Hi, the pool shops that sell our skimmers, fittings and pump parts keep asking for a cleaning robot for home pools that needs no cable to the house. I'd like us to make one: a cordless pool cleaning robot that scrubs and filters the floor and climbs the walls up to the waterline. Plan on 10,000 a year, put together on our own assembly line. The shops will do the repairs, so wearing parts have to be replaceable with ordinary hand tools, and the owner must be able to empty the dirt with no tools at all.

It works in pools up to 2 m deep, in chlorinated or salt water and full sun, sealed to IP68. One charge has to last 3.3 hours, and recharging should take 8 hours at most. It should travel at 10 m a minute or better, filter 15 cubic metres an hour, catch grit down to 0.2 mm and hold 1 kg of wet debris. While it is working under water, owners want to start and stop it, choose between two cleaning modes and see the charge from the poolside, by hand or over Bluetooth. They also need to get it back without going in.

The part that crawls should stay within 480 mm across, 420 mm along its travel and 350 mm high, not counting loose cable. The whole machine should weigh no more than 12 kg without its charger. People will lift it out still full of water, so whatever they carry it by must take 200 N. No finger, a child's included, should reach anything that spins fast. It has to stop by itself when it is out of the water, and it must never run while it is charging.

## Design

**What has to stay above the water**

Bluetooth does not carry through 2 m of water, and nobody can press a button down there. A battery inside the crawler would still need something floating for the panel and radio. So I put the pack, panel and radio together in a float, which the crawler tows on a tether. This also takes 1.08 kg of battery out of the hand that lifts the crawler.

I budget 54 W for the pump, 23 W for the two drives and a fraction of a watt for the boards, 77 W in all. For 3.3 hours that is 254 Wh. Seven cells in series and two in parallel, at 3.5 Ah each, give 25.9 V x 7 Ah = 181 Wh, or 2.4 hours. Three in parallel give 272 Wh, or 3.5 hours, so the pack is 7S3P.

The pack sits in a round, sealed well in the float. The well is about 200 mm across and 78 mm deep below its seal, which displaces 2.4 litres. I estimate the float at 2.1 kg, so it stays up even if the shell around the well fills.

The tether is 2.5 m long in all, with two power cores and one signal core of 1.5 mm². At 3 A the supply loses about 0.17 V (5 m there and back at 0.0115 ohm a metre). Someone will haul the machine up by it, so behind each cable gland two screwed clamp halves grip the jacket and bear on the gland's end.

**Holding on to a wall**

The pump has to filter the water and also press the crawler to the wall. A propeller that blows straight out of the top does both. I place it at the centre, with a filter basket in front and one behind. A single 2 litre basket would push the pump off centre, and the jet would then tip the crawler.

Water enters through two 190 x 24 mm throats in the floor, lifts a silicone flap in each basket, leaves its dirt behind 180 micron mesh and goes out through the duct. The mesh windows total about 0.059 m², so at 4.6 litres a second the water passes them at 0.08 m/s and costs little head.

Cells of 9.5 mm in the outlet grille would stop a 12 mm finger but not a child's, and the blades are about 13 mm below them. The cells are therefore 5 mm, under a small child's 5.6 mm test finger, with webs of only 1 mm to keep the grille open. With a basket out, a hand also gets at the duct from below. There a guard on the motor box closes it with 34 bars, whose gaps are 4.9 mm at most. It is pressed onto the pump's nose, and the duct keeps it down.

Both cost flow. With wide cells and no guard, I estimate 18 m³/h against 2.7 kPa. At that flow the fine cells add about 0.25 kPa and the guard 0.5 kPa, which makes 3.45 kPa. A blade pitch of 56 mm instead of 58 mm keeps the pump's torque at 0.145 N m, and the flow settles at 16.6 m³/h, where the water needs 3.45 x (16.6 / 18)² = 2.9 kPa.

The water leaves the grille at 1.8 m/s. The thrust is then 4.6 kg/s x 1.8 m/s = 8.3 N, which only holds a crawler that is nearly weightless. Closed-cell foam under the bridge, in the side covers and in the grip totals 1.34 litres and lifts about 12 N. With it the crawler should sink with about 2.2 N, and the rollers need a friction coefficient of 2.2 / 8.3 = 0.27 on the wall. Dirt in the baskets adds weight, so climbing has to be tried with them full. Without the foam the crawler would weigh more than the jet's whole thrust.

**Steering with the brushes**

The two rollers are both wheels and brushes, and each is split in the middle. The right halves have one motor and the left halves another, so the crawler steers by running its sides apart. Each half is a PVC pipe with a moulded brush mat and a PVA sponge ring for grip.

The motor shaft lies 145 mm from each roller axis. A single gear pair at 16:26 would need a wheel 180 mm across, twice the roller. One T5 belt a side reaches both rollers, with 16 teeth on the motor and 26 on each roller. At 72 rpm from the gearmotor the rollers turn at 44 rpm, and their 91 mm rings cover 12.7 m a minute.

The current limit holds the motor to 1.5 N m, which is 118 N at the motor pulley's 12.7 mm pitch radius. I set the belt to 60 N a span. If both rollers share the load evenly, the slack side then still keeps 1 N. If one roller jams and takes it all, that side can go loose; whether the belt then jumps has to be tried, and the current limit lowered if it does. Two idlers on serrated eccentrics set this tension and wrap the belt round about seven motor teeth.

That tension costs torque. Each roller journal carries about 119 N and each idler about 92 N. With a friction coefficient of 0.2 in wet plastic bearings, this takes about 0.62 of the motor's rated 1.2 N m. The remaining 0.58 N m gives 0.58 x 26/16 / 0.0455 = 21 N of push a side, against a 2.2 N crawler.

The belt also pulls 119 N on the motor shaft, 37 mm from the gearmotor's face, a moment of 4.5 N m. I put a 698 ball bearing 16 mm from the belt, between two lip seals. The side plate supports the nose that holds it.

**Keeping the motors dry**

All three motors and the control board share one box of glass-filled polypropylene. The drive motors lie end to end, with 79 mm between their terminals, and the 57 mm pump motor stands in that gap. The cover goes on from below with 16 screws. Its 3 mm cord is squeezed to 2.35 mm, or 22%, and outside pressure pushes the cover on harder.

The controller reads the pump's current to tell water from air. The float's board detects the charger and starts no drive while it is there.

**Lifting it full of water**

The handle's 200 N should not pass through the outer shell. Each hub turns on a 16 mm acetal pin that is screwed to a side plate, and the plate hands its 100 N to the chassis through six screws and two pegs. The hub's tongue hooks behind walls in the handle leg, 3.4 mm each side over 15 mm, at about 1 MPa.

**Made 10,000 times a year**

At this volume nearly every rigid piece is injection moulded, with 2 to 3.5 mm walls and draft. Whatever sees the sun is mostly ASA, and the hidden chassis and side plates are ABS. Bushes and pulleys are acetal, which runs wet. Roller tubes are sawn from 50 mm pressure pipe and the outer pulley flanges are stamped. Motors, belts, bearings, seals, glands, mesh and the pack are bought. Screws are A4 stainless.

The motor unit is built and leak-tested first, then screwed into the chassis. The body goes over it with its gland and grille, and the rollers are offered up. The side plates close over their journals, and belts and covers follow from outside. The handle comes down from above and is pinned to the plates. The float is built separately.

For the owner, each lid opens on catches and the basket lifts out; its own cover has fingertip latches. A brush mat unlocks at its seam. Each intake flap lies under a strip with four screws, because a welded one would cost the shop a whole basket. For a belt, the shop removes the lower side cover's four screws and uses a screwdriver and a 24 mm spanner on the tensioners. A sponge ring costs more work, because the handle pivot and side plate have to come off.

**Check against the brief**

- **Size:** met. The crawler is 428 mm over its guide rollers, 377 mm long and 312 mm to the top of the cable's spiral, within 480, 420 and 350 mm.
- **Mass:** met on an estimate of 10 kg without the tether, which adds less than 0.5 kg, against 12 kg allowed; to be weighed.
- **Speed:** met, 12.7 m a minute at rated motor speed against the 10 asked.
- **Run time:** 3.5 hours on paper, to be tested.
- **Recharging:** 10.5 Ah at 2 A is 5.3 hours plus the taper, to be tested.
- **Filtering:** grit size to be tested; the mesh is 0.18 mm, but the notches that let air out of the shell also let in some unfiltered water, and need mesh of their own if grit gets through. The 16.6 m³/h is to be tested; the pump needs an estimated 0.145 of its rated 0.15 N m, which is a thin margin. Should the flow fall below 15 m³/h or the motor run hot, a stronger one has to go in.
- **Debris:** met, 0.5 kg in each basket of about 1 litre.
- **2 m depth:** met by the tether's length. About 0.3 m of its 2.5 m lies inside the crawler and the float, and the other 2.2 m exceeds the 1.8 m from the crawler's gland to the surface.
- **Climbing, IP68, life in sun and pool water, and the 200 N lift:** to be tested.
- **Getting it back:** met only where the float is within reach of a hand or a pool pole; it has a hand opening, and the tether brings up the crawler. If it stops far from the edge, someone needs a pole, so a hook for pool poles that catches the float's hand opening must come in the box.
- **Controls, dry stop and charging lockout:** provided for, to be tested.
- **Emptying:** met by hand, with an estimated 15 to 20 N to free a lid and 8 N at a basket's latches.
- **Repair:** met for brushes, sponge rings, belts, idlers, roller bushes, intake flaps and the battery. Missed for the shaft seals and drive bearings, which are pressed into the motor unit, and for the meshes, which are held to the baskets by welds; those units are exchanged whole. The meshes must be held by screws instead, in frames that have to be worked out, and the shaft seals and drive bearings must sit in carriers that unscrew from the motor box and come off the shafts with a puller. The bearings must stay glued to the shafts, or they creep under the belt's pull, so whether the glue lets go has to be tried, and the extra joints have to pass the leak test.
- **Fingers:** met. The grille's 5 mm cells above the impeller and the guard's 4.9 mm gaps below it are both under the 5.6 mm test finger. The dry stop alone would help only out of the water.

Three more weak spots stay open. With the handle upright, the grip bends the tether tighter than four diameters, so the gland has to move out of the grip's way. The side bumpers hang 2.6 mm above the floor, so a raised drain cover passes under the rollers but not under the sides; the bumpers and the round ends of the lower covers and side plates must stop higher up. Along a wall, a 60 mm strip of floor meets no roller. I have to ask you whether that may stay, and have no answer yet; if not, the belts and covers outside the rollers must take less width.

The model that follows doesn't have the screwed mesh frames, the carriers for seals and bearings or the pole hook yet, and its release has to wait for them and for the three open points above.

design.py (build123d, millimetres) builds the pieces and their assembly, and ends with product, the parts list, where each made piece names the folder of its shop programs. Its other words: bodies: what moves as one, the first standing still; joins: how the copies of a body hold; joints: a tree, each at 0 in the pose drawn; stops: copies that meet at the end of a range; couples: gears, screws, belts and cables; rolls: how it runs on the floor; cables: drawn only; order: each copy with the way it comes from, and how far; show: about six seconds of the product at work; along: threaded on before the wire is fixed; bends: pressed aside as the other moves; limbs: a latch, tab or flap that bends as part of its piece; yearly: how many are made in a year; spec: the ratings, loads, sizes and flows of such a product; drives: what moves each axis; tools: tool points with their payload. Part 1 of 4:

FILE: design.py
"""Cordless pool cleaning robot: a crawler with two brush rollers, a propeller pump and two filter baskets, and its battery float."""

import math
from functools import cache

from build123d import *


WALL = 2.5
DRAFT = 1.0
PIN_DRAFT = 0.6  # ribs, bosses and bores
SHUT_OFF = 4  # the lean of edges along which a mould's halves shut on each other
COVE, THICK_COVE, RIB_COVE = 1.2, 1.7, 0.8  # inside corners of usual walls and of thick walls, and roots, where more would sink
GATE_FLAT = {"grille": 0.6, "hub": 1.5}  # flats on which a gate's stub stands clear of the next piece
PILOT = {2.9: 2.3, 3.5: 2.7, 4.2: 3.3}  # cored holes for thread-forming screws
CLEAR = {2.9: 3.4, 3.5: 4.0, 4.0: 4.5, 4.2: 4.7}
BARB, CLIP_W, CLIP_T = 0.8, 8, 1.3  # the clips of grille and caps
PIN_D, KNURL_L = 3, 4  # knurled pins of lids and guide rollers

# Rollers: each is a left and a right half, which turn apart to steer
ROLLER_Y, ROLLER_Z = 142.5, 45
RING_D, RING_W = 90, 37
RING_BORE, SLEEVE_BORE = 48, 48.8  # stretched onto the tube, the rings grow to 91.1 and the brushes to 91.8
TUBE_D, TUBE_WALL, TUBE_END = 50, 4.6, 154  # pressure pipe 50 x 4.6
HALF_END, HUB_FLANGE_T, HUB_PLUG = 0.5, 2, 12
TUBE_L = TUBE_END - HALF_END - HUB_FLANGE_T
BRUSH_L, BRUSH_ROOT_D, BRUSH_TIP_D = TUBE_END - RING_W - HALF_END, 56, 91
FIN_ROWS, FIN_COLUMNS, FIN_W, FIN_ROOT, FIN_TIP = 16, 6, 15.5, 2.0, 1.2
BRUSH_TURNS = (140, -15, 0, 150)
JOURNAL_D, JOURNAL_END, STUB_AF = 20, 162.4, 12
AXLE_D, AXLE_WALL, AXLE_END, AXLE_VENT, AXLE_VENT_D = 14, 1, 159, 80, 5
BUSH_D, BUSH_L, BUSH_LUG = 25, 14.5, 4

# Belt drive: on each side one T5 belt, 10 wide and 780 long, runs round both rollers, under two idlers and over the motor
PITCH, BELT_W, BELT_BACK, BELT_TOOTH, CORD_DEPTH = 5, 10, 1.0, 1.2, 0.42
MOTOR_TEETH, ROLLER_TEETH = 16, 26
LANE, FLANGE_T = 11.8, 1.5
PULLEY_L = LANE + FLANGE_T
DRIVE_Z, CROSS_PIN_X, CROSS_PIN_L = 72, 164.2, 16
IDLER_D, IDLER_BORE, IDLER_POST, IDLER_POST_D, IDLER_SEAT = 30, 22, (29, 52), 10, 174.2
THROW, THROW_ANGLE, SERRATIONS, SERRATION_H = 2.5, -45, 24, 3  # a notch takes up 1 of belt, all notches from 771 to 787; set to 60 N a span
GEARHEAD_RPM, PUMP_RPM = 72, 2800

# Chassis and side plates
FLOOR_Z, DECK_Z, TUB_Y, TUB_WALL, ARCH_R = 22, 94.5, 94, 3.5, 48.3
PLATE_X = 158
PLATE_FACE = PLATE_X + WALL
THROAT_X, THROAT_W, THROAT_Y, MOUTH_Y, KNEE_Y, KNEE_Z = 95, 24, 77, 64, 89, 55  # the throat leans out over the brush
SEAT_Z, SPIGOT_H, SPIGOT_WALL, GUIDES_TOP, GUIDE_LEAD, RIB_X = 97.5, 5.5, 1.5, 122, 7, 49
SKIRT_Y, SKIRT_H, SKIRT_STEMS, STEM_D = 55, 14, (-84, -40, 40, 84), 5
DRAINS, DRAIN_D = [(129, 50), (-129, -50)], 48
PLATE_SCREWS = [(s * y, z) for s in (1, -1) for y, z in ((20, 27), (80, 27), (104, 98.5))]  # the inner pair holds the plate down under the idlers
PLATE_PEGS, PEG_D = [(55, 78), (-55, 78)], 6

# Body: height, y of the bowed end at its middle, x and y where the bow ends, x of the side and y where it begins
BODY_ROWS = [(85, 171.8, 132, 153.5, 158.1, 122), (159, 170.3, 128, 151, 156.8, 112), (181, 167, 126, 148, 156.3, 106), (201, 153, 126, 138, 155.9, 98), (207.5, 141, 130, 128.5, 155.6, 90), (219, 52, 141, 50, 150.5, 30)]
TOP_Z, BRIDGE_Y, LID_REAR = BODY_ROWS[-1][0], 54, 55.8
LID_EDGE = [(105, 159, 8), (126, 185, 130), (137, 209, 20), (139, 240, 0)]  # x, z, radius
LID_EAR_X, LID_EAR_Y, LID_GAP, LEDGE = 142, 68, 0.6, 6
LID_LIP = 1.8  # the lower edge stands proud, and the fingertips lift it there
HINGE_Y, HINGE_Z, HINGE_L, LID_OPEN = 58.5, 214.7, 20, 110
HANDLE_CLEAR, LID_CLEAR = 24, 95  # so far the front lid opens with the handle short of the spiral
GUTTER_Y, GUTTER_Z, GUTTER_WALL = 63, 210.2, 2
CATCH_X, CATCH_Y, CATCH_W, CATCH_Z, CATCH_BARB = 129, 100, 16, 187, 1.0
CATCH_ROOT, CATCH_FLEX = 206, 4.5
PANEL_EDGE = [(99, 91, 1), (86, 130, 7)]
PANEL_PROUD = 1.2
FUNNEL_D, GRILLE_D, GRILLE_Z, GRILLE_H = 94, 76, 204, 7
DUCT_D, DUCT_Z, GRILLE_BORE, GRILLE_CATCH = 66, 174, 72, 10
PORT_X, PORT_D, GLAND_PAD, CAP_PAD, CAP_D = 70, 20.4, 4, 1, 42
BLEED_W, BLEED_H = 8, 3  # notches that let the air out as the crawler sinks

# Side covers
LOWER_FACE, LOWER_EDGE, LOWER_TOP, LOWER_R, LOWER_FACE_R = 201.5, 189.5, 105, 40, 22
NOSE_UP, NOSE_DOWN = 38, 42  # where the round end meets the slope and the bottom
LOWER_SCREWS, LOWER_SEAT = [(s * y, z) for s in (1, -1) for y, z in ((84, 59), (116, 96))], 189.5
UPPER_FACE, UPPER_EDGE, UPPER_BOTTOM, UPPER_TOP = 196, 185.5, 119, 207
UPPER_SCREWS, UPPER_SEAT, VENT_Y = [(82, 173), (-82, 173)], 186, 78
BUMPER_X, BUMPER_T, BUMPER_MID, BUMPER_SPAN = 170, 2.2, -48, 156
BUMPER_STUD_R, BUMPER_STUD_ANGLE, BUMPER_STUD_D, BUMPER_STUD_HEAD = 31, 50, 5, 6.4
GUIDE_X, GUIDE_Y, GUIDE_Z, GUIDE_D, GUIDE_L, GUIDE_LUG = 203.5, 67, 31, 21, 22, 3.5
GUIDE_PIN_L = 30

# Handle: across, along the legs, corner radius; the outer edge and then the inner
PIVOT_Z, HANDLE_LEAN, HANDLE_T, HANDLE_WALL, HANDLE_BEVEL = 186, 45, 44, 2.5, 13
HANDLE_SEAM = [(97, 110, 30), (186, 68, 22), (186, 0, 0), (165, 0, 0), (165, 53.5, 8), (93, 81, 25)]
HANDLE_FACE = [(96, 103, 30), (183, 63, 18), (183, 0, 0), (168, 0, 0), (168, 57.5, 9), (94, 87, 25)]
HANDLE_SCREWS = [(s * x, u) for s in (1, -1) for x, u in ((44.5, 95), (130, 79))]
HANDLE_DRAINS = [(x, 95) for x in (-73, 0, 73)]
HUB_X, HUB_END, HUB_BORE, HUB_BOSS, PIVOT_D = 161, 186, 38, 16, 16
TONGUE_X, TONGUE_NECK, TONGUE_HEAD, TONGUE_FROM, TONGUE_TO = 168, 18, 25, 28.6, 42
SOCKET_X, SPIGOT_D, HUB_CATCH = 152, 21, 12
PIVOT_RING, PIVOT_CORD, PIVOT_GAP = 18, 1.5, 1.2  # an O-ring under each pivot pin's flange keeps the handle where it is put

# Motor unit
BOX_X, BOX_Y, BOX_Z, BOX_TOP, BOX_WALL, BOX_FLANGE = 137, 42, 40, 124, 3.5, 13
TOWER_D, TOWER_TOP = 70, 153
BOX_SCREWS = [(s * x, s * y) for s in (1, -1) for x, y in (*((x, 50.5) for x in (-123, -74, -25, 25, 74, 123)), (BOX_X + 8.5, 26), (BOX_X + 8.5, -26))]
BOX_EARS = [(sx * 107, sy * 61) for sx in (1, -1) for sy in (1, -1)]
COVER_T, CORD, GROOVE_W, GROOVE_D = 4.4, 3, 3.8, 2.35
SHAFT_D, SHAFT_FLAT, SEAL_D, SEAL_W, NOSE_D, NOSE_L = 8, 7, 16, 5, 22, 11
DRIVE_FACE, DRIVE_PAD, DRIVE_PCD, DRIVE_SHAFT_END = 132.4, 136.6, 35, 174.4
SHAFT_SLIP = 0.03  # from the bearing outward the drive shaft is so much smaller, so that nothing is pressed on through the gearhead
BEARING_D, BEARING_W, BEARING_X, DRIVE_NOSE_D, DRIVE_NOSE_END = 19, 6, 150.4, 24.5, 161.5  # the bearing is 16 from the belt's middle, and the side plate carries its nose
PUMP_FACE, PUMP_PCD, PUMP_SHAFT_END = TOWER_TOP - BOX_WALL, 40, 193
IMPELLER_D, IMPELLER_Z, IMPELLER_H, BLADES = 63, 178, 20, 4
BLADE_PITCH = 56  # 16.6 cubic metres an hour leave the grille at 1.8 m/s: 8.3 N of thrust, for 0.145 N m with the seals
GUARD_R, GUARD_BARS, GUARD_BAR_T = 38, 34, 1.5  # gaps of 4.9 at most, under a child's finger
PLUG_X, PLUG_TURN = 72, 230
DESICCANT_SIZE = (50, 64, 10)
BOARD_T, BOARD_R, MOUNTING_HOLE = 1.6, 3, 3.2
CONTROL_AT, CONTROL_SIZE, CONTROL_HOLES = (-84, 0, 110.5), (88, 68), [(sx * 38, sy * 28) for sx in (1, -1) for sy in (1, -1)]
CONTROL_PLUGS = {"tether": (22, -27, 3), "left": (-14, 27, 2), "right": (16, 27, 2), "pump": (2, -27, 2)}  # x, y, poles
PLUG_PITCH = 3.96  # JST VH

# Filter baskets
BASKET_X, BASKET_Y0, BASKET_Y1, BASKET_H, BASKET_WALL, BASKET_DRAFT = 104, 71, 143, 77, 2, 1.2
BASKET_Y = (BASKET_Y0 + BASKET_Y1) / 2
WINDOW_Z0, WINDOW_Z1, MESH_T = 12, 65, 0.4
FLAP_SCREWS, FLAP_SCREW_Y, FLAP_T = (-84, -28, 28, 84), -4, 1.5
KEY_X, KEY_Y = 112, 29  # turned the wrong way, a basket stands on the end guides, and the lid stays open

# Float, about the middle of its disc
FLOAT_EDGE = [(0, -137), (55, -132), (96, -120), (118, -98), (130, -58), (135, -12), (130, 38), (115, 93), (92, 144), (68, 180), (44, 194), (0, 197)]
FLOAT_FACE, FLOAT_SEAM, FLOAT_FLOOR, FLOAT_SLOPE, FLOAT_WALL = -2, -30, -60, 4, 3.5
HAND_HOLE = [(42, 178, 8), (74, 134, 9), (58, 127, 12), (0, 136, 200)]
FLOAT_SCREW_R, FLOAT_SCREW_ANGLES = 110, range(0, 360, 36)  # round the O-ring
FLOAT_DRAINS = [(58, -105), (-58, -105)]
NOTCH_W, NOTCH_Y = 25, -108
DISC_D, OVERLAY, OVERLAY_T, TAB_END, TAB_W = 195, 118, 0.25, 116, 4
BUTTON_AT, BUTTON_D = (0, 16), 18
LAMPS, LAMP_D = [(-25, -2), (-25, -13.5), (-25, -25), (0, -2), (0, -13.5), (25, -25)], 6
LAMP_SEAT, LENS_PLATE_T = 9, 1.5
CHARGE_AT, COLLAR_SIZE, COLLAR_H, COLLAR_FLARE, COLLAR_SLITS = (0, -77), (26, 14), 9, 2.5, (-4.5, 4.5)
CHARGE_PINS = [(CHARGE_AT[0] + x, CHARGE_AT[1]) for x in (-6.5, 6.5)]
CONTACT_D, CONTACT_TOP = 3, 7.5
CONTACT_FLANGE_D, CONTACT_FLANGE_T, CONTACT_SHANK, CONTACT_STUD, CONTACT_CORD, CONTACT_GROOVE = 8, 1.5, 1.5, 9, 1.5, 1.15
WELL_R, WELL_FLOOR, RING_SEAT = 99, -88, -7.7
FLOAT_GLAND_AT, RECESS_D, RECESS_TOP = (0, -58), 37, -38  # the gland lies so deep that the tether turns at 33 under the standing float
FEET, FOOT_D, FOOT_H = [(0, 0), *((sx * 53, sy * 53) for sx in (1, -1) for sy in (1, -1))], 14, 15
BREATHER_Z, BREATHER_D, MEMBRANE_D = -20, 4, 12
PACK_SIZE, PACK_Y, PAD_T = (130, 68, 56), 8, 3  # 7S3P of 18650 cells
PANEL_Z, PANEL_SIZE, PANEL_HOLES = -9.4, (96, 84), [(sx * 42, sy * 36) for sx in (1, -1) for sy in (1, -1)] + [(14, 18)]
PANEL_PLUGS = {"pack": (-26, -34, 4), "tether": (0, -34, 3), "charge": (22, -34, 2)}  # no plug fits another's socket
FLOAT_AT, FLOAT_TURN, FLOAT_TILT, FLOAT_SPIN = (338, -60, 150.6), -8, 52, 13.5
TETHER_D, WIRE_D = 11, 1.8
CLAMP_L, CLAMP_EAR, CLAMP_T = 12, 11.5, 3
COIL_AT, COIL_R, COIL_QUARTERS = (505, 335), 72, 9  # the tether's spare length, of 2.5 m in all
GLAND_NUT_TOP, SPIRAL_L, SPIRAL_BEND = 25, 62, 32
SPIRAL_ROOT, SPIRAL_FLEX = 5, 80  # it bends over to let the handle pass

# Closed-cell foam, high up, trims the crawler to about 2.2 N in water, upright and level
FOAM_SECTION, FLOAT_FOAM_L = (20, 36), 40
TRIM_FOAM_SECTION, TRIM_FOAM_L = (25, 36), 125
GRIP_FOAM_SECTION, GRIP_FOAM_L = (23, 24), 32
BRIDGE_FOAM_SECTION, BRIDGE_FOAM_L, BRIDGE_FOAM_X = (91, 47), 96, 111.5
TRIM_FOAM_Z, FLOAT_FOAM_R, FLOAT_FOAM_ANGLES = 138, 114, (18, 54, 126, 162)

SIDES = (0, 180)  # the crawler is the same both ways round
ALONG_X = Plane.YZ


def slope(angle):
    return math.tan(math.radians(angle))


def polar(radius, angle):
    return radius * math.cos(math.radians(angle)), radius * math.sin(math.radians(angle))


def mirrored(half):
    """The corners of a whole outline from those on its right side."""
    return [*half, *((-x, *rest) for x, *rest in reversed(half) if x)]


def outline(corners, inset=0.0):
    """A closed outline through corners (x, y, radius), moved inward by inset."""
    points = [Vector(*c[:2]) for c in corners]
    sense = math.copysign(1, sum(a.cross(b).Z for a, b in zip(points, points[1:] + points[:1])))
    bends = []
    for k, point in enumerate(points):
        come, go = (point - points[k - 1]).normalized(), (points[(k + 1) % len(points)] - point).normalized()
        turn = math.atan2(come.cross(go).Z, come.dot(go))
        left = Vector(-(come + go).Y, (come + go).X).normalized()
        point += left * (sense * inset / math.cos(turn / 2))
        radius = max(corners[k][2] - inset * sense * math.copysign(1, turn), 0.4) if corners[k][2] else 0
        reach = radius * math.tan(abs(turn) / 2)
        bends.append((point - come * reach, point + left * math.copysign(radius / math.cos(turn / 2) - radius, turn), point + go * reach))
    edges = []
    for (start, middle, end), (following, _, _) in zip(bends, bends[1:] + bends[:1]):
        if (end - start).length > 1e-6:
            edges.append(Edge.make_three_point_arc(start, middle, end))
        edges.append(Edge.make_line(end, following))
    return Wire(edges)


def oblong(x0, x1, y0, y1, radius=0):
    return [(x1, y0, radius), (x1, y1, radius), (x0, y1, radius), (x0, y0, radius)]


def lofted(wires):
    return Solid.make_loft(list(wires), ruled=True)


def between(a, b, share):
    """That share of the way from a to b, which are numbers or rows of them."""
    return [between(u, v, share) for u, v in zip(a, b)] if isinstance(a, (list, tuple)) else a + (b - a) * share


def blended(section, rows, shares):
    """A loft through section(*row) whose creases are rounded over these shares of the bands beside them. The last row lies in the end face."""
    bands, start = [], rows[0]
    for before, row, after, (back, on) in zip(rows, rows[1:], rows[2:], shares):
        come, go = between(row, before, back), between(row, after, on)
        bands += [[start, come], [come, between(row, between(come, go, 0.5), 0.5), go]]
        start = go
    skin = [face for band in bands for face in Shell.make_loft([section(*row) for row in band], ruled=len(band) == 2).faces()]
    return Solid(Shell([Face(section(*rows[0])), *skin, Face(section(*start))])).fix()


def stack(corners, levels, plane=Plane.XY):
    """A drafted solid: the outline at each level (height, inset) above the plane."""
    return lofted(plane.offset(height) * outline(corners, inset) for height, inset in levels)


def drafted(corners, start, end, angle=DRAFT, inset=0.0, plane=Plane.XY):
    """The outline drawn from start to end, narrowing by the angle."""
    return stack(corners, [(start, inset), (end, inset + abs(end - start) * slope(angle))], plane)


def prism(corners, start, end, inset=0.0, plane=Plane.XY):
    return Solid.extrude(plane.offset(start) * Face(outline(corners, inset)), plane.z_dir * (end - start))


def post(at, d, start, end, angle=PIN_DRAFT, plane=Plane.XY):
    """A round boss, pin or hole that is d across at its end and widens toward its start."""
    base = Plane(plane.from_local_coords((*at, start)), x_dir=plane.x_dir, z_dir=plane.z_dir * math.copysign(1, end - start))
    length = abs(end - start)
    return Solid.make_cone(d / 2 + length * slope(angle), d / 2, length, base) if angle else Solid.make_cylinder(d / 2, length, base)


def bore(at, d, start, end, plane=Plane.XY):
    return post(at, d, start, end, 0, plane)


def footed(at, d, floor, end, angle=PIN_DRAFT, plane=Plane.XY):
    """A boss with a round root, on a foot that lies 1 deep in the wall."""
    boss, foot = post(at, d, floor, end, angle, plane), bore(at, d + 4 * RIB_COVE, floor, floor + math.copysign(1, floor - end), plane)
    whole = boss + foot
    return whole.fillet(RIB_COVE, whole.edges().filter_by(GeomType.CIRCLE).sort_by(SortBy.RADIUS)[1:2])


def turned(profile):
    """The solid of revolution about z with this (radius, z) profile."""
    return Solid.revolve(Face(Wire.make_polygon([(r, 0, z) for r, z in profile])), 360, Axis.Z)


def hexagon(across_flats):
    return [(*polar(across_flats / math.sqrt(3), 60 * k), 0) for k in range(6)]


def both_ways(*shapes):
    return [Rot(Z=turn) * shape for turn in SIDES for shape in shapes]


def across_clips(start, end, more=0.0, taper=PIN_DRAFT):
    """The slab along x that a pair of clips takes, narrowing toward its end."""
    return drafted(oblong(-50, 50, -CLIP_W / 2 - more, CLIP_W / 2 + more), start, end, taper)


def cut(*shapes):
    add(list(shapes), mode=Mode.SUBTRACT)


def rooted(radius, *shapes):
    """Adds walls, ribs or bosses, and rounds the corners at their roots."""
    add(list(shapes))
    fillet(edges(Select.NEW), radius)


def coved(pocket, radius, mouth, axis=Axis.Z):
    """A pocket with round corners; it opens at the low (0) or the high (-1) end of the axis."""
    return pocket.fillet(radius, pocket.edges() - pocket.faces().sort_by(axis)[mouth].edges())


# ---------------------------------------------------------------- body, lids and end panels

ALONG_Y = Plane(origin=(0, 0, 0), x_dir=(1, 0, 0), z_dir=(0, -1, 0))  # x across, z up; heights run toward -y


def body_plan(z, front, bow_x, bow_y, side_x, side_y, inset=0.0):
    """The body seen from above: bowed ends, round corners, straight sides."""
    front, bow_y, side_x = front - inset, bow_y - inset, side_x - inset
    corner_y = bow_y - (side_x - bow_x) * 2 * (front - bow_y) / bow_x
    edges = []
    for s in (1, -1):
        at = lambda *points: [(s * x, s * y, z) for x, y in points]
        edges += [Edge.make_line(*at((side_x, -side_y), (side_x, side_y))), Edge.make_bezier(*at((side_x, side_y), (side_x, corner_y), (bow_x, bow_y)))]
        edges += [Edge.make_bezier(*at((bow_x, bow_y), (0, 2 * front - bow_y), (-bow_x, bow_y))), Edge.make_bezier(*at((-bow_x, bow_y), (-side_x, corner_y), (-side_x, side_y)))]
    return Wire(edges)


@cache
def body_form(depth=0.0, lip=0.0):
    """The body's outer shape, or the shape that lies depth under its skin; lip moves the ends out at the lids' lower edge."""
    spine = [Vector(row[1], row[0]) for row in BODY_ROWS] + [Vector(0, TOP_Z)]
    inward = [Vector(a.Y - b.Y, b.X - a.X).normalized() for a, b in zip(spine, spine[1:])]
    shifts = [Vector(-1, 0)] + [(a + b) / (1 + a.dot(b)) for a, b in zip(inward, inward[1:])]
    lips = [lip * (row[0] == LID_EDGE[0][1]) for row in BODY_ROWS]
    return lofted(
        body_plan(z + s.Y * depth, front + s.X * depth + out, bow_x - depth * 0.3, bow_y + s.X * depth + out, side_x - depth, side_y + s.X * depth / 2)
        for (z, front, bow_x, bow_y, side_x, side_y), s, out in zip(BODY_ROWS, shifts, lips)
    )


def lid_zone(inset, start):
    """What lies inside the front lid's edge, from y = -start forward."""
    return prism(mirrored(LID_EDGE), start, 200, inset, ALONG_Y)


def lid_ears(inset, start):
    return prism(oblong(-LID_EAR_X + inset, LID_EAR_X - inset, -LID_EAR_Y + inset, -start), 200, 230)


def hinge_step(more=0.0):
    """The dip in the blue strips, beside each lid's ears."""
    return drafted(oblong(-165, 165, -LID_EAR_Y - 10 - more, -LID_EAR_Y + 2 + more * 0.9), 230, 211 - more, DRAFT)


def panel_zone(inset):
    return prism(mirrored(PANEL_EDGE), 120, 200, inset, ALONG_Y)


def knuckle(start, end, radius):
    """A hinge boss that runs up into the skin."""
    lean = 10 * slope(2)
    return prism([(-HINGE_Y + radius, HINGE_Z - radius, radius - 0.3), (-HINGE_Y + radius + lean, HINGE_Z + 6, 0), (-HINGE_Y - radius - lean, HINGE_Z + 6, 0), (-HINGE_Y - radius, HINGE_Z - radius, radius - 0.3)], start, end, plane=ALONG_X)


def gutter(more=0.0):
    """The room in which a lid's rear edge swings. Its front wall meets the shut lid, so that no water passes the filter by."""
    lean, reach = (TOP_Z - GUTTER_Z) * slope(PIN_DRAFT), LID_EAR_X + LID_GAP + more
    rear, front, floor = -BRIDGE_Y + more, -GUTTER_Y - more, GUTTER_Z - more
    return prism([(rear + lean, 2 * TOP_Z - GUTTER_Z, 0), (front - lean, 2 * TOP_Z - GUTTER_Z, 0), (front + lean, floor, COVE + more), (rear - lean, floor, COVE + more)], -reach, reach, plane=ALONG_X)


def gutter_wall():
    """What lies round the gutter; its rear runs into the bridge with a round corner."""
    lean, reach = (TOP_Z - GUTTER_Z) * slope(PIN_DRAFT), LID_EAR_X + LID_GAP + GUTTER_WALL
    rear, front, floor, under = GUTTER_WALL - BRIDGE_Y, -GUTTER_Y - GUTTER_WALL, GUTTER_Z - GUTTER_WALL, TOP_Z - WALL
    corners = [(rear, under - 0.1, COVE), (rear + 4, under + 0.3, 0), (rear + 4, TOP_Z, 0), (front + lean, TOP_Z, 0), (front, floor, COVE + GUTTER_WALL), (rear - lean, floor, COVE + GUTTER_WALL)]
    return prism(corners, -reach, reach, plane=ALONG_X)


def gutter_bleed():
    """The notch in the gutter's front wall, at the highest place under the lid."""
    return drafted(oblong(-BLEED_W / 2, BLEED_W / 2, -GUTTER_Y - GUTTER_WALL - 1, -GUTTER_Y + 1), TOP_Z, HINGE_Z - BLEED_H, DRAFT)


def catch_way(s, foot=CATCH_Z, more=0.0):
    """The notch in the ledge by which a lid's catch passes."""
    return drafted(oblong(*sorted((s * 115, s * (CATCH_X + 0.85))), -CATCH_Y - CATCH_W - 2, -CATCH_Y + CATCH_W - 5), TOP_Z, foot, PIN_DRAFT, -more)


def keeper(s, inner, outer, foot, inset=0.0):
    """The tab under the ledge that carries a barb, from inner to outer along x. Its edges lean in toward its foot."""
    half = CATCH_W / 2 - inset
    top, low = half + (TOP_Z - CATCH_ROOT) * slope(SHUT_OFF), half - (CATCH_ROOT - foot) * slope(SHUT_OFF)
    edges = prism([(y - CATCH_Y, z, 0) for y, z in mirrored([(low, foot), (top, TOP_Z)])], -150, 150, plane=ALONG_X)
    return edges & drafted(oblong(*sorted((s * inner, s * outer)), -CATCH_Y - CATCH_W, -CATCH_Y + CATCH_W), TOP_Z + 1, foot - 1, PIN_DRAFT)


def catch_barb(s):
    """A detent with a ramp each way: a push shuts the lid, and 15 to 20 N at its lip free it."""
    tip = CATCH_X - CATCH_BARB
    corners = [(CATCH_X + 1.2, 8), (tip, 3.6), (tip, 2.95), (CATCH_X + 0.35, 1.8), (CATCH_X + 1.2, 1.8)]
    return prism([(s * x, CATCH_Z + z, 0) for x, z in corners], CATCH_Y - 2.5, CATCH_Y + 3.5, plane=ALONG_Y)


def outlet_profile():
    """Funnel, grille seat and duct, from the top down."""
    return [(FUNNEL_D / 2 + 1, TOP_Z + 1), (GRILLE_D / 2 + 0.1, GRILLE_Z + GRILLE_H), (GRILLE_D / 2, GRILLE_Z), (DUCT_D / 2, GRILLE_Z), (DUCT_D / 2 - 0.5, DUCT_Z + 1)]


def grille_windows():
    """Where the grille's two clips pass through its seat."""
    ring = turned([(r, z) for r, z in ((DUCT_D / 2 + WALL + 0.2, GRILLE_Z + 1), (GRILLE_D / 2 - 0.05, GRILLE_Z + 1), (GRILLE_D / 2 - 0.05, GRILLE_Z - WALL - 1), (DUCT_D / 2 + WALL + 0.2, GRILLE_Z - WALL - 1))])
    return Rot(Z=90) * (ring & across_clips(GRILLE_Z + 2, GRILLE_Z - 5, 0.4))


@cache
def make_body():
    with BuildPart() as room:
        add(body_form(WALL))
        cut(*both_ways(lid_zone(-WALL, LID_EAR_Y - 3) - body_form(2 * WALL), hinge_step(WALL)))
    with BuildPart() as inner:
        add(turned([(0, TOP_Z - 1), (FUNNEL_D / 2 + 2.5, TOP_Z - 1), (GRILLE_D / 2 + WALL, GRILLE_Z + GRILLE_H - 1.2), (GRILLE_D / 2 + WALL - 0.25, GRILLE_Z - GRILLE_CATCH), (GRILLE_D / 2 + 0.1, GRILLE_Z - GRILLE_CATCH), (GRILLE_D / 2, GRILLE_Z - WALL), (DUCT_D / 2 + WALL, GRILLE_Z - WALL), (DUCT_D / 2 + WALL - 0.5, DUCT_Z), (0, DUCT_Z)]))
        fillet(inner.edges().filter_by_position(Axis.Z, GRILLE_Z - WALL, GRILLE_Z - WALL).filter_by(GeomType.CIRCLE), RIB_COVE)
        add(both_ways((gutter_wall() & body_form(1)) - (lid_ears(-LID_GAP, HINGE_Y) - body_form(WALL + 0.3))))
        for s in (1, -1):
            add(both_ways(knuckle(s * (LID_EAR_X + LID_GAP), s * PLATE_X, 4) & body_form(1)))
            add(both_ways(keeper(s, CATCH_X - 0.5, CATCH_X + 3, CATCH_Z + 1.5) & body_form(3.5)))
    with BuildPart() as body:
        add(body_form())
        add([post((x, 0), CAP_D + 3 - height, TOP_Z - 1, TOP_Z + height, 20) for x, height in ((-PORT_X, GLAND_PAD), (PORT_X, CAP_PAD))])
        add(both_ways(bore((0, PIVOT_Z), HANDLE_T, 154.5, PLATE_X - 0.2, ALONG_X) - bore((0, PIVOT_Z), HANDLE_T - 5, 154, PLATE_X, ALONG_X)))
        cut(room.part)
        cut(*both_ways(lid_zone(-LID_GAP, HINGE_Y) - body_form(WALL + 0.05), lid_zone(LEDGE, HINGE_Y), lid_ears(-LID_GAP, HINGE_Y), panel_zone(-0.3), hinge_step()))
        add(inner.part)
        fillet(body.edges().filter_by(GeomType.CIRCLE).filter_by_position(Axis.Z, GRILLE_Z + 1, TOP_Z - 2).filter_by(lambda e: e.radius > GRILLE_D / 2), COVE)
        cut(*both_ways(catch_way(1), catch_way(-1), gutter(), gutter_bleed()), grille_windows())
        add(both_ways(catch_barb(1), catch_barb(-1)))
        outlet = turned([(0, TOP_Z + 1), *outlet_profile(), (DUCT_D / 2 + 0.3, DUCT_Z - 0.2), (0, DUCT_Z - 0.2)])
        cut(outlet.fillet(RIB_COVE, outlet.edges().filter_by(GeomType.CIRCLE).filter_by_position(Axis.Z, GRILLE_Z, GRILLE_Z).sort_by(SortBy.RADIUS)[-1:]))
        cut(coved(post((-PORT_X, 0), 33, TOP_Z - WALL - 1, TOP_Z + GLAND_PAD - WALL, 20), COVE, 0), *(bore((x, 0), PORT_D, TOP_Z - 5, TOP_Z + 6) for x in (PORT_X, -PORT_X)))
        cut(*both_ways(*(bore(at, d, 140, 165, ALONG_X) for at, d in body_holes())))
        cut(prism(oblong(-200, 200, -200, 200), 70, DECK_Z))
    return body.part


def body_holes():
    """Through each side wall: the handle's spigot, two screws and two hinge pins."""
    return [((0, PIVOT_Z), SPIGOT_D + 0.5), *((at, CLEAR[3.5]) for at in PLATE_SCREWS if at[1] > DECK_Z), *(((s * HINGE_Y, HINGE_Z), PIN_D) for s in (1, -1))]


def catch_tab(s):
    """A springy tab with an eye for the body's barb."""
    corners = [(CATCH_X + 0.3, TOP_Z), (CATCH_X, CATCH_Z), (CATCH_X - 0.7, CATCH_Z - 1), (CATCH_X - 2, CATCH_Z - 1), (CATCH_X - 2.4, TOP_Z)]
    tab = prism([(s * x, z, 0) for x, z in corners], CATCH_Y - CATCH_W, CATCH_Y + CATCH_W, plane=ALONG_Y)
    return (tab & drafted(oblong(-150, 150, -CATCH_Y - CATCH_W / 2, -CATCH_Y + CATCH_W / 2), TOP_Z, CATCH_Z - 2, PIN_DRAFT)) - catch_eye(s * (CATCH_X + 1))


def catch_eye(end):
    return prism(oblong(-CATCH_Y - 5, -CATCH_Y + 4.5, CATCH_Z + 2, CATCH_Z + 8), math.copysign(CATCH_X - 3, end), end, plane=ALONG_X)


@cache
def make_lid():
    with BuildPart() as lid:
        add(body_form(lip=LID_LIP) - body_form(WALL))
        add(lid_zone(0, LID_REAR) + lid_ears(0, LID_REAR), mode=Mode.INTERSECT)
        for s in (1, -1):
            add(knuckle(s * (LID_EAR_X - 12), s * LID_EAR_X, 3.4) & body_form(1) & lid_ears(0, LID_REAR))
            add(catch_tab(s) & body_form(1))
            cut(bore((-HINGE_Y, HINGE_Z), PIN_D + 0.25, s * (LID_EAR_X - 13), s * (LID_EAR_X + 1), ALONG_X))
        add([drafted(oblong(x - 0.9, x + 0.9, -140, -70), TOP_Z, 190, PIN_DRAFT) & (body_form(1) - body_form(7)) for x in (-75, -25, 25, 75)])
        cut(prism([(-LID_REAR + 1, TOP_Z - 2.4, 0), (-LID_REAR + 1, TOP_Z + 1, 0), (-LID_REAR - 2.4, TOP_Z + 1, 0)], -150, 150, plane=ALONG_X))  # the bevel swings clear in the gutter
    return lid.part


@cache
def make_end_panel():
    with BuildPart() as panel:
        add(body_form(-PANEL_PROUD) & drafted(mirrored(PANEL_EDGE), 150, 180, PIN_DRAFT, -0.15, ALONG_Y))
        add(body_form(WALL + 0.1) & panel_zone(-4) & prism(oblong(-150, 150, -200, 0), DECK_Z, 150))  # flange behind the body's wall
        cut(body_form(WALL + 2.1), body_form(WALL - PANEL_PROUD) & drafted(mirrored(PANEL_EDGE), 150, 180, PIN_DRAFT, 2.1, ALONG_Y))
        cut(body_form(WALL - PANEL_PROUD - 0.4) & prism(oblong(-150, 150, -200, 0), 80, DECK_Z), prism(oblong(-150, 150, -200, 0), 80, PANEL_EDGE[0][1] + 0.2))
    return panel.part


def barbed(r, catch, ramp=0.0):
    """The end of a clip whose outer face is at r, as (radius, z): the barb's face at catch, or ramped below it, and its lead-in."""
    return [(r, catch), (r + BARB, catch - ramp), (r + BARB - 0.05, catch - ramp - 0.6), (r - 0.4, catch - ramp - 3), (r - CLIP_T + 0.1, catch - ramp - 3)]


@cache
def make_grille():
    """Its clips are pressed in through the lid openings, to clear the impeller."""
    cell, web, r, catch = 5, 1, GRILLE_D / 2 - 0.2, -GRILLE_CATCH - 0.15  # the cells keep out a child's finger
    with BuildPart() as grille:
        add(turned([(0, 0), (r - 0.5, 0), (r, 0.5), (r - 0.1, GRILLE_H), (0, GRILLE_H)]))
        add(Rot(Z=90) * (turned([(r - CLIP_T, 0.5), (r, 0.5), *barbed(r + 0.1, catch)]) & across_clips(1, catch - 4, taper=SHUT_OFF)))
        cut(post((0, 0), GRILLE_BORE, -1, GRILLE_H - 3, DRAFT))
        with BuildSketch() as cells:
            with Locations([p for p in HexLocations((cell + web) / 2, 15, 15).local_locations if p.position.length < GRILLE_BORE / 2 - 1.5]):
                RegularPolygon(cell / 2, 6, major_radius=False)
            Circle(GRILLE_BORE / 2 - 0.3, mode=Mode.INTERSECT)
        extrude(cells.sketch, GRILLE_H, mode=Mode.SUBTRACT)
        cut(drafted(oblong(r - GATE_FLAT["grille"], r + 5, -15, 15), 0, GRILLE_H, -DRAFT))
    return grille.part


PORT_CATCH = -CAP_PAD - WALL - 0.15


def cap_bleeds(more=0.0):
    return drafted(oblong(PORT_D / 2 + 4, CAP_D / 2 + 1, -BLEED_W / 2, BLEED_W / 2), -0.5, BLEED_H + more, 5, -more)


@cache
def make_port_cap():
    """Covers the bridge's second port; the air under the hood leaves by the notches in its rim."""
    r = PORT_D / 2 - 0.1
    with BuildPart() as cap:
        add(post((0, 0), CAP_D - 0.5, 0, 8, 2))
        fillet(cap.edges().sort_by(Axis.Z)[-1], 3)
        cut(coved(post((0, 0), CAP_D - 5, -1, 6, 2), COVE, 0))
        cut(*both_ways(cap_bleeds()))
        rooted(RIB_COVE, turned([(r - CLIP_T - 0.1, 6.5), (r + BARB + 0.15, 6.5), (r + BARB + 0.05, 0), (r, 0), *barbed(r, PORT_CATCH)]) & across_clips(7, PORT_CATCH - 4))
        rooted(RIB_COVE, Rot(Z=90) * (turned([(r - CLIP_T - 0.1, 6.5), (r + 0.1, 6.5), (r, -2.5), (r - 0.5, -3.5), (r - CLIP_T + 0.05, -3.5)]) & across_clips(7, -4)))
    return cap.part


# ---------------------------------------------------------------- side covers


def lower_outline(radius, top, inset=0.0):
    """The lower cover seen from the side: round about each roller, sloping up to its top."""
    r, bottom = radius - inset, ROLLER_Z - radius * math.sin(math.radians(NOSE_DOWN)) + inset
    centre = Vector(ROLLER_Y, ROLLER_Z)
    high, tip, low = (centre + Vector(*polar(r, a)) for a in (NOSE_UP, 0, math.degrees(math.asin((bottom - ROLLER_Z) / r)) * -1 - 180))
    shoulder = Vector(high.X - (top - inset - high.Y) * slope(NOSE_UP), top - inset)
    left = lambda p: Vector(-p.X, p.Y)
    return Wire([Edge.make_line(left(low), low), Edge.make_three_point_arc(low, tip, high), Edge.make_line(high, shoulder), Edge.make_line(shoulder, left(shoulder)), Edge.make_line(left(shoulder), left(high)), Edge.make_three_point_arc(left(high), left(tip), left(low))])


@cache
def lower_form(depth=0.0):
    grow = (LOWER_EDGE - 140) * slope(PIN_DRAFT)
    rows = [(140, LOWER_R, LOWER_TOP, depth - grow), (LOWER_EDGE - depth * 0.55, LOWER_R, LOWER_TOP, depth), (LOWER_FACE - depth, LOWER_FACE_R + depth * 0.75, LOWER_TOP - 2 + depth * 0.75, depth)]
    rounded = lambda wire: wire.fillet_2d(COVE, wire.vertices().sort_by(Axis.Y)[-2:]) if depth == WALL else wire
    section = lambda x, *sizes: ALONG_X.offset(x) * rounded(lower_outline(*sizes))
    return blended(section, [*rows, (*rows[-1][:3], depth + 2)], [(0.035, 0.1), (0.12, 1)]) if depth in (0, WALL) else lofted(section(*row) for row in rows)


def lower_trim(more=0.0):
    """What the side plate and the body take from the lower cover's rim, and two notches for the air."""
    rim = [(100, -50, 0), (PLATE_FACE + more, -50, 0), (PLATE_FACE + more, 87, 0), (151 + more, 95, 0), (151 + more, 150, 0), (100, 150, 0)]
    bleeds = [drafted(oblong(y - BLEED_W / 2, y + BLEED_W / 2, DECK_Z, 120), PLATE_FACE - 1, PLATE_FACE + BLEED_H + more, 5, -more, ALONG_X) for y in (VENT_Y, -VENT_Y)]
    return prism(rim, -250, 250, plane=ALONG_Y) + drafted(oblong(-144, 144, 0, 150), PLATE_FACE + more, 100, -SHUT_OFF, -more, ALONG_X) + bleeds


def bumper_studs():
    return [(s * (ROLLER_Y + y), ROLLER_Z + z) for s in (1, -1) for y, z in (polar(BUMPER_STUD_R, BUMPER_MID + a) for a in (BUMPER_STUD_ANGLE, -BUMPER_STUD_ANGLE))]


def guide_window(y, more=0.0):
    return drafted(oblong(y - GUIDE_L / 2 - 0.5, y + GUIDE_L / 2 + 0.5, GUIDE_Z - GUIDE_D, GUIDE_Z + GUIDE_D / 2 + 1), GUIDE_X + 10, GUIDE_X - GUIDE_D / 2 - 1 - more, PIN_DRAFT, -0.2 - more, ALONG_X)


@cache
def make_lower_cover(drilled=True):
    with BuildPart() as cover:
        add(lower_form())
        for y in (GUIDE_Y, -GUIDE_Y):
            span = GUIDE_L / 2 + 0.5 + GUIDE_LUG
            lugs = prism([(LOWER_EDGE, GUIDE_Z - 5.2, 0), (GUIDE_X + 4.5, GUIDE_Z - 4.5, 4), (GUIDE_X + 4.5, GUIDE_Z + 4.5, 4), (LOWER_EDGE, GUIDE_Z + 5.2, 0)], -y - 20, -y + 20, plane=ALONG_Y)
            add(lugs & drafted(oblong(y - span, y + span, 10, 50), GUIDE_X + 6, LOWER_EDGE - 1, -PIN_DRAFT, plane=ALONG_X))
        cut(lower_form(WALL), lower_trim())
        cut(*(post(at, 2 * (LOWER_R - WALL), PLATE_FACE, PLATE_FACE + 1.1, 45, ALONG_X) for at in ROLLER_SEATS))  # clears the roots of the side plate's spigots
        add([footed(at, 12.6, LOWER_FACE - WALL, LOWER_SEAT, DRAFT, ALONG_X) & lower_form(1) for at in LOWER_SCREWS])
        add([drafted(oblong(y - 4.5, y + 4.5, z, LOWER_TOP), LOWER_FACE, LOWER_SEAT + 0.5, DRAFT, plane=ALONG_X) & lower_form(1) for y, z in LOWER_SCREWS if z > DECK_Z])
        for at in LOWER_SCREWS:
            cut(coved(post(at, 8.6, LOWER_FACE + 1, LOWER_SEAT + WALL, DRAFT, ALONG_X), RIB_COVE, -1, Axis.X), bore(at, CLEAR[3.5], LOWER_SEAT - 1, LOWER_FACE, ALONG_X))
        add([post(at, BUMPER_STUD_D + 3.4, LOWER_FACE, LOWER_SEAT, DRAFT, ALONG_X) & lower_form(1) for at in bumper_studs()])
        cut(*(guide_window(y) for y in (GUIDE_Y, -GUIDE_Y)), *(bore(at, BUMPER_STUD_D, 185, 205, ALONG_X) for at in bumper_studs()))
        if drilled:
            cut(*(bore((GUIDE_X, GUIDE_Z), PIN_D, y - 20, y + 20, ALONG_Y) for y in (GUIDE_Y, -GUIDE_Y)))
    return cover.part


def bumper_profile(depth):
    """The cover's round end as (radius, x), or what lies depth outside it."""
    grow = (LOWER_EDGE - BUMPER_X) * slope(PIN_DRAFT)
    return [(LOWER_R + grow + depth, BUMPER_X), (LOWER_R + depth, LOWER_EDGE + depth * 0.55), (LOWER_FACE_R + 1.5 + depth * 0.5, LOWER_FACE - 0.9 + depth * 0.86)]


@cache
def make_bumper():
    with BuildPart() as bumper:
        with BuildSketch(Plane.XZ.rotated((0, 0, -BUMPER_SPAN / 2))) as section:
            Polygon(*[(r, x - BUMPER_X) for r, x in bumper_profile(BUMPER_T) + bumper_profile(0.05)[::-1]], align=None)
            fillet(section.vertices().sort_by(Axis.X)[-2], 6)
        revolve(axis=Axis.Z, revolution_arc=BUMPER_SPAN)
        seat, r, head = LOWER_SEAT - BUMPER_X, BUMPER_STUD_D / 2, BUMPER_STUD_HEAD / 2
        stud = turned([(0, seat + 10), (r, seat + 10), (r, seat), (head, seat), (head - 0.05, seat - 0.5), (r - 0.7, seat - 3), (0, seat - 3)])
        within = turned([(0, 0), *((r, x - BUMPER_X) for r, x in bumper_profile(1)), (0, LOWER_FACE - BUMPER_X)])
        add([(Pos(*polar(BUMPER_STUD_R, a)) * stud) & within for a in (BUMPER_STUD_ANGLE, -BUMPER_STUD_ANGLE)])  # barbed studs
    return bumper.part


@cache
def make_guide_roller():
    half, r = GUIDE_L / 2, GUIDE_D / 2
    with BuildPart() as roller:
        add(bore((0, 0), GUIDE_D, -half, half))
        fillet(roller.edges().filter_by(GeomType.CIRCLE), 2)
        cut(*(turned([(r + 0.1, z - 0.9), (r - 0.6, z - 0.2), (r - 0.6, z + 0.2), (r + 0.1, z + 0.9)]) for z in (-6, -2, 2, 6)))
        for s in (1, -1):  # cored from both ends
            cut(turned([(3.8, s * (half + 1)), (4, s * 1.2), (r - 3.2, s * 1.2), (r - 3, s * (half + 1))]))
        cut(bore((0, 0), PIN_D + 0.3, -half, half))
    return roller.part


def upper_corners(face=False):
    """The upper cover seen from the side: two shoulders, and the V in which the handle swings."""
    reach = HANDLE_T / 2 + (19 if face else 0.3)
    top = UPPER_TOP - 18 * face
    bottom = PIVOT_Z - reach / math.cos(math.radians(HANDLE_LEAN))
    ends = [(126, UPPER_BOTTOM + 5, 3), (121, 163, 4), (96, top, 4)] if face else [(146, UPPER_BOTTOM, 3.5), (141.5, 169, 4), (103, top, 4)]
    return mirrored([*ends, ((top - bottom) * slope(HANDLE_LEAN), top, 4), (0, bottom, reach)])


@cache
def upper_form(depth=0.0):
    grow = (UPPER_EDGE - 135) * slope(PIN_DRAFT)
    rows = [(135, upper_corners(), depth - grow + 0.3), (UPPER_EDGE - depth * 0.55, upper_corners(), depth + 0.3), (UPPER_FACE - depth, upper_corners(face=True), depth * 0.3)]
    section = lambda x, *sizes: ALONG_X.offset(x) * outline(*sizes)
    shoulders = blended(section, [*rows, (*rows[-1][:2], rows[-1][2] + 2)], [(0.04, 0.12), (0.12, 1)]) if depth in (0, WALL) else lofted(section(*row) for row in rows)
    neck = oblong(-141, 141, LOWER_TOP + 0.7, UPPER_BOTTOM + 12, 2)
    rows = [(135, neck, depth), (UPPER_EDGE - 1 - depth * 0.5, neck, depth + grow), (UPPER_EDGE + 4.5 - depth, neck, depth * 0.7 + grow + 4.5)]
    return shoulders + (blended(section, [*rows, (*rows[-1][:2], rows[-1][2] + 1)], [(0.02, 0.17), (0.17, 1)]) if depth == WALL else lofted(section(*row) for row in rows))


def plate_corners():
    """The side plate above the lower cover."""
    return mirrored([(134, 60, 0), (134, 166, 6), (100, 200, 6), (58, 200, 6), (14, 156, 0), (14, PIVOT_Z + 14, 13)])


@cache
def upper_trim(more=0.0):
    """What the body and the side plate take from the upper cover's rim."""
    rows = [(70, *BODY_ROWS[0][1:]), *BODY_ROWS[:-1], (240, *BODY_ROWS[-2][1:])]
    around = lofted(Pos(X=more) * body_plan(*row, -0.6) for row in rows)
    return around + drafted(plate_corners(), PLATE_FACE + more, 140, -SHUT_OFF, -0.5 - more, ALONG_X) + prism(oblong(100, 143 + more, -200, 200), 60, 250)


def air_vent(y, more=0.0):
    lean = (PLATE_FACE + 0.5 - 150) * slope(SHUT_OFF)
    return prism([(PLATE_FACE + 0.5, y - 4, 1.5), (PLATE_FACE + 0.5, y + 4, 1.5), (150, y + 4 + lean, 0), (150, y - 4 - lean, 0)], UPPER_TOP - 4, 240, -more)


@cache
def make_upper_cover():
    with BuildPart() as cover:
        add(upper_form())
        waist = cover.edges().filter_by_position(Axis.Z, UPPER_BOTTOM + 1, UPPER_BOTTOM + 3).filter_by(lambda e: e.length > 100)
        fillet(waist, COVE)
        cut(upper_form(WALL), upper_trim())
        rooted(RIB_COVE, *(post(at, 10.4, UPPER_FACE - 1.2, UPPER_SEAT, DRAFT, ALONG_X) for at in UPPER_SCREWS))
        for at in UPPER_SCREWS:
            cut(post(at, 6.4, UPPER_FACE + 1, UPPER_SEAT + WALL, DRAFT, ALONG_X), bore(at, CLEAR[2.9], UPPER_SEAT - 1, UPPER_FACE, ALONG_X))
        cut(air_vent(VENT_Y), air_vent(-VENT_Y))
    return cover.part


# ---------------------------------------------------------------- handle


@cache
def handle_form(side, depth=0.0):
    """One half of the handle, on that side of its seam."""
    rows = [(-1, HANDLE_SEAM, depth), (HANDLE_BEVEL - depth * 0.3, HANDLE_SEAM, depth + 0.3), (HANDLE_T / 2 - depth, HANDLE_FACE, depth * 0.6)]
    section = lambda z, half, inset: Pos(Z=side * z) * outline([*half, *((-x, u, r) for x, u, r in reversed(half))], inset)
    shares = [(0.1, 0.15), (0.15, 1)] if depth else [(0.2, 0.25), (0.22, 1)]
    return blended(section, [*rows, (*rows[-1][:2], rows[-1][2] + (1 if depth else 2))], shares) if depth in (0, HANDLE_WALL) else lofted(section(*row) for row in rows)


def handle_half(side):
    with BuildPart() as half:
        add(handle_form(side))
        cut(handle_form(side, HANDLE_WALL))
        for s in (1, -1):  # the wall behind which the hub's tongue hooks
            wall = drafted(oblong(*sorted((s * 160, s * 190)), TONGUE_FROM - 2.5, TONGUE_FROM), side * HANDLE_T / 2, side * (TONGUE_NECK / 2 + 0.1), PIN_DRAFT)
            rooted(RIB_COVE, wall & handle_form(side, 1))
        add([footed(at, 10.4 if side > 0 else 7, side * (HANDLE_T / 2 - HANDLE_WALL), 0) & handle_form(side, 0.8) for at in HANDLE_SCREWS])
        for at in HANDLE_SCREWS:
            cut(*((post(at, 7.2, HANDLE_T / 2 + 1, WALL), bore(at, CLEAR[3.5], -1, 4)) if side > 0 else [post(at, PILOT[3.5] - 0.3, 1, -HANDLE_T / 2 + 3, 0.5)]))
        cut(*(bore(at, 4, side * 15, side * 25) for at in HANDLE_DRAINS))
        cut(bore((0, 0), HANDLE_T + 0.6, -200, 200, ALONG_X), prism(oblong(-200, 200, -20, 11), -30, 30), prism(oblong(-200, 200, -20, 130), 0, -side * 5))
    return half.part


@cache
def make_handle_front():
    return handle_half(1)


@cache
def make_handle_back():
    return handle_half(-1)


def tongue_corners():
    return mirrored([(TONGUE_NECK / 2, 12, 0), (TONGUE_NECK / 2, TONGUE_FROM, 0), (TONGUE_HEAD / 2, TONGUE_FROM, 0.8), (TONGUE_HEAD / 2, TONGUE_TO, 2)])

def hub_grooves(more=0.0):
    """Two grooves through the hub's floor, under whose ends the cap's clips catch."""
    r, end = HUB_BORE / 2, HUB_END - HUB_X - HUB_CATCH
    inner = r - 1.15 - more
    ring = turned([(inner - (end + 1) * slope(SHUT_OFF), -1), (r + 1.1 + more, -1), (r + 0.95 + more, end - 0.85 + more), (r - 0.2, end + 0.15 + more), (inner, end + 0.15 + more)])
    return ring & across_clips(-2, end + 2, 1.3 + more, SHUT_OFF)


@cache
def make_handle_hub():
    """Along z from its inner face; the tongue points along y."""
    length, parting, r = HUB_END - HUB_X, TONGUE_X - HUB_X, HANDLE_T / 2
    with BuildPart() as hub:
        add(drafted(tongue_corners(), parting, length - 3, PIN_DRAFT))
        add(turned([(0, 0), (r - 0.1, 0), (r, parting), (r - 0.2, length - 1), (r - 1.2, length), (0, length)]))
        cut(coved(drafted(tongue_corners(), length, parting + WALL, PIN_DRAFT, 2.1) - post((0, 0), HANDLE_T - 0.4, 0, length + 1), RIB_COVE, -1))
        cut(coved(post((0, 0), HUB_BORE - 0.5, length + 1, WALL), COVE, -1))
        rooted(COVE, post((0, 0), PIVOT_D + 5.4, WALL - 1, HUB_BOSS))
        bearing = PIVOT_D / 2 + 0.3
        mouth = bearing + HUB_BOSS * slope(PIN_DRAFT)
        cut(turned([(0, 0), (bearing + 0.5, 0), (bearing, 0.5), (mouth, HUB_BOSS - 0.5), (mouth + 0.5, HUB_BOSS), (0, HUB_BOSS)]))
        cut(hub_grooves())
    return hub.part


@cache
def make_hub_cap():
    """Its ramped clips let go when it is prised up by its tail."""
    r = HUB_BORE / 2 - 0.2
    with BuildPart() as cap:
        with BuildSketch() as keyhole:
            Circle(HUB_BORE / 2 + 0.6)
            with Locations((0, 24)):
                SlotOverall(30, 10, rotation=90)
            fillet(keyhole.vertices().filter_by(lambda v: 10 < v.Y < 25), 4)
        extrude(amount=2, taper=2)
        chamfer(cap.edges().group_by(Axis.Z)[-1], 0.7)
        add(turned([(r - CLIP_T - 0.1, 0), (r, 0), *barbed(r, -HUB_CATCH, 0.7)]) & across_clips(1, -HUB_CATCH - 5))
        add(Rot(Z=90) * (turned([(r - CLIP_T, 0), (r + 0.05, 0), (r, -2.6), (r - 0.5, -4), (r - CLIP_T + 0.1, -4)]) & across_clips(1, -5, 4)))
    return cap.part


@cache
def make_pivot_pin():
    length, r, seat = HUB_X + HUB_BOSS + PIVOT_GAP - SOCKET_X, PIVOT_D / 2, PIVOT_RING / 2 + 0.1
    with BuildPart() as pin:
        add(turned([(0, 0), (r - 0.6, 0), (r, 0.6), (r + length * slope(PIN_DRAFT), length - 1), (seat, length - 1), (seat, length), (r + 3, length), (r + 3, length + WALL), (0, length + WALL)]))
        cut(post((0, 0), 10.6, length + WALL + 1, 3), bore((0, 0), CLEAR[4.2], -1, 4))
    return pin.part


# ---------------------------------------------------------------- rollers


@cache
def make_roller_tube():
    with BuildPart() as tube:
        with BuildSketch():
            Circle(TUBE_D / 2)
            Circle(TUBE_D / 2 - TUBE_WALL, mode=Mode.SUBTRACT)
        extrude(amount=TUBE_L)
    return tube.part


@cache
def make_climbing_ring():
    with BuildPart() as ring:
        with BuildSketch():
            Circle(RING_D / 2)
            Circle(RING_BORE / 2, mode=Mode.SUBTRACT)
        extrude(amount=RING_W)
    return ring.part


def brush_columns():
    return [(k + 0.5) * BRUSH_L / FIN_COLUMNS for k in range(FIN_COLUMNS)]


def brush_seam():
    """The slit on the -x side, which runs round one lock tab in each column."""
    neck, head, depth, slit = 3, 6.7, 3.2, 1.1
    tabs = [(y, z + along, 0) for z in brush_columns() for y, along in ((-depth, -neck), (depth, -head), (depth, head), (-depth, neck))]
    edge = [(-20, -5, 0), (-depth, -5, 0), *tabs, (-depth, BRUSH_L + 5, 0), (-20, BRUSH_L + 5, 0)]
    band = prism(edge, -BRUSH_ROOT_D / 2 - 0.2, -TUBE_D / 2 + 2, -slit / 2, ALONG_X) - prism(edge, -BRUSH_ROOT_D, 0, slit / 2, ALONG_X)
    return band & prism(oblong(-BRUSH_ROOT_D, 0, -10, 10), -1, BRUSH_L + 1)


@cache
def make_brush():
    """A mat that is unlocked at its seam and peeled off the roller."""
    root, tip = BRUSH_ROOT_D / 2 - 0.5, BRUSH_TIP_D / 2
    fin = lofted(ALONG_X.offset(r) * outline(oblong(-t / 2, t / 2, -w / 2, w / 2)) for r, t, w in ((root, FIN_ROOT, FIN_W + 0.6), (tip - 1.2, FIN_TIP + 0.06, FIN_W), (tip, FIN_TIP, FIN_W - 2)))
    beside = polar(BRUSH_ROOT_D / 2, 360 / FIN_ROWS)[1]
    holes = [Rot(Z=90 * k) * bore((s * beside, z), 3, TUBE_D / 3, BRUSH_ROOT_D / 2, ALONG_X) for k in range(4) for s in (1, -1) for z in brush_columns()]
    with BuildPart() as brush:
        with BuildSketch():
            Circle(BRUSH_ROOT_D / 2)
            Circle(SLEEVE_BORE / 2, mode=Mode.SUBTRACT)
        extrude(amount=BRUSH_L - 0.2)
        cut(*holes)
        cut(brush_seam())
        with Locations([(0, 0, z) for z in brush_columns()]):
            with PolarLocations(0, FIN_ROWS, 180 / FIN_ROWS):
                add(fin)
    return brush.part


HUB_R = TUBE_D / 2 - TUBE_WALL - 0.04  # room for the cement


def hub_plug():
    """As (radius, z) from the tube's end: the plug's skirt, its flange and the wall of the pocket in it."""
    return [(HUB_R - 1, -HUB_PLUG), (HUB_R - 0.12, 1 - HUB_PLUG), (HUB_R, 0), (TUBE_D / 2, 0), (TUBE_D / 2, HUB_FLANGE_T), (HUB_R - WALL, HUB_FLANGE_T), (HUB_R - WALL - 0.2, 3 - HUB_PLUG)]


def flood_slots():
    """Four slots that reach the tube's bore, so that no air stays in it."""
    return [Rot(Z=45 + 90 * k) * drafted(oblong(13.5, HUB_R + 1.4, -3, 3), -HUB_PLUG - 1, HUB_FLANGE_T + 1, SHUT_OFF) for k in range(4)]


def axle_seat(start, end):
    """A bore for the axle, with a lead-in at its start."""
    r, lead = AXLE_D / 2 + 0.12, math.copysign(0.8, end - start)
    mouth = r + abs(end - start) * slope(PIN_DRAFT)
    return turned([(0, start), (mouth + 0.8, start), (mouth, start + lead), (r, end), (0, end)])


@cache
def make_roller_hub():
    """Along z from the tube's end: plug, thrust land, journal, and the hexagon for the pulley. The journal runs under water at 44 rpm and 0.6 MPa."""
    r, shoulder, land = JOURNAL_D / 2, JOURNAL_END - TUBE_END, PLATE_FACE - BUSH_L - 0.3 - TUBE_END
    end = shoulder + PULLEY_L - 0.1
    with BuildPart() as hub:
        add(turned([(0, -HUB_PLUG), *hub_plug(), (r + 2.5, 3 - HUB_PLUG), (r + 2.4, land), (r + (shoulder - land) * slope(PIN_DRAFT), land), (r, shoulder - 0.6), (r - 0.6, shoulder), (0, shoulder)]))
        add(stack(hexagon(STUB_AF), [(shoulder, -1), (shoulder + 0.4, -0.3), (shoulder + 1.2, 0), (end - 0.6, 0.13), (end, 0.7)]))
        cut(axle_seat(-HUB_PLUG, shoulder - 3), post((0, 0), PILOT[4.2] - 0.25, end + 1, shoulder - 4, 0.5), *flood_slots())
    return hub.part


@cache
def make_inner_hub():
    """Along z from the tube's inner end. The two halves of a roller meet at its boss."""
    r = JOURNAL_D / 2
    with BuildPart() as hub:
        add(turned([(0, -HUB_PLUG), *hub_plug(), (r + 0.2, 3 - HUB_PLUG), (r, HUB_FLANGE_T + HALF_END - 0.2), (0, HUB_FLANGE_T + HALF_END - 0.2)]))
        cut(axle_seat(HUB_FLANGE_T + HALF_END - 0.2, -HUB_PLUG), *flood_slots())
        cut(prism(oblong(TUBE_D / 2 - GATE_FLAT["hub"], TUBE_D, -15, 15), 0, HUB_FLANGE_T))
    return hub.part


@cache
def make_axle():
    """It floats in the four hubs of a roller and keeps the halves in line; it floods through its cross holes."""
    with BuildPart() as axle:
        with BuildSketch():
            Circle(AXLE_D / 2)
            Circle(AXLE_D / 2 - AXLE_WALL, mode=Mode.SUBTRACT)
        extrude(amount=AXLE_END, both=True)
        cut(bore((0, AXLE_VENT), AXLE_VENT_D, -AXLE_D, AXLE_D, ALONG_X), bore((0, -AXLE_VENT), AXLE_VENT_D, -AXLE_D, AXLE_D, ALONG_Y))
    return axle.part


def bush_lugs(more=0.0):
    return oblong(-BUSH_D / 2 - 2 - more, BUSH_D / 2 + 2 + more, -BUSH_LUG / 2 - more, BUSH_LUG / 2 + more)
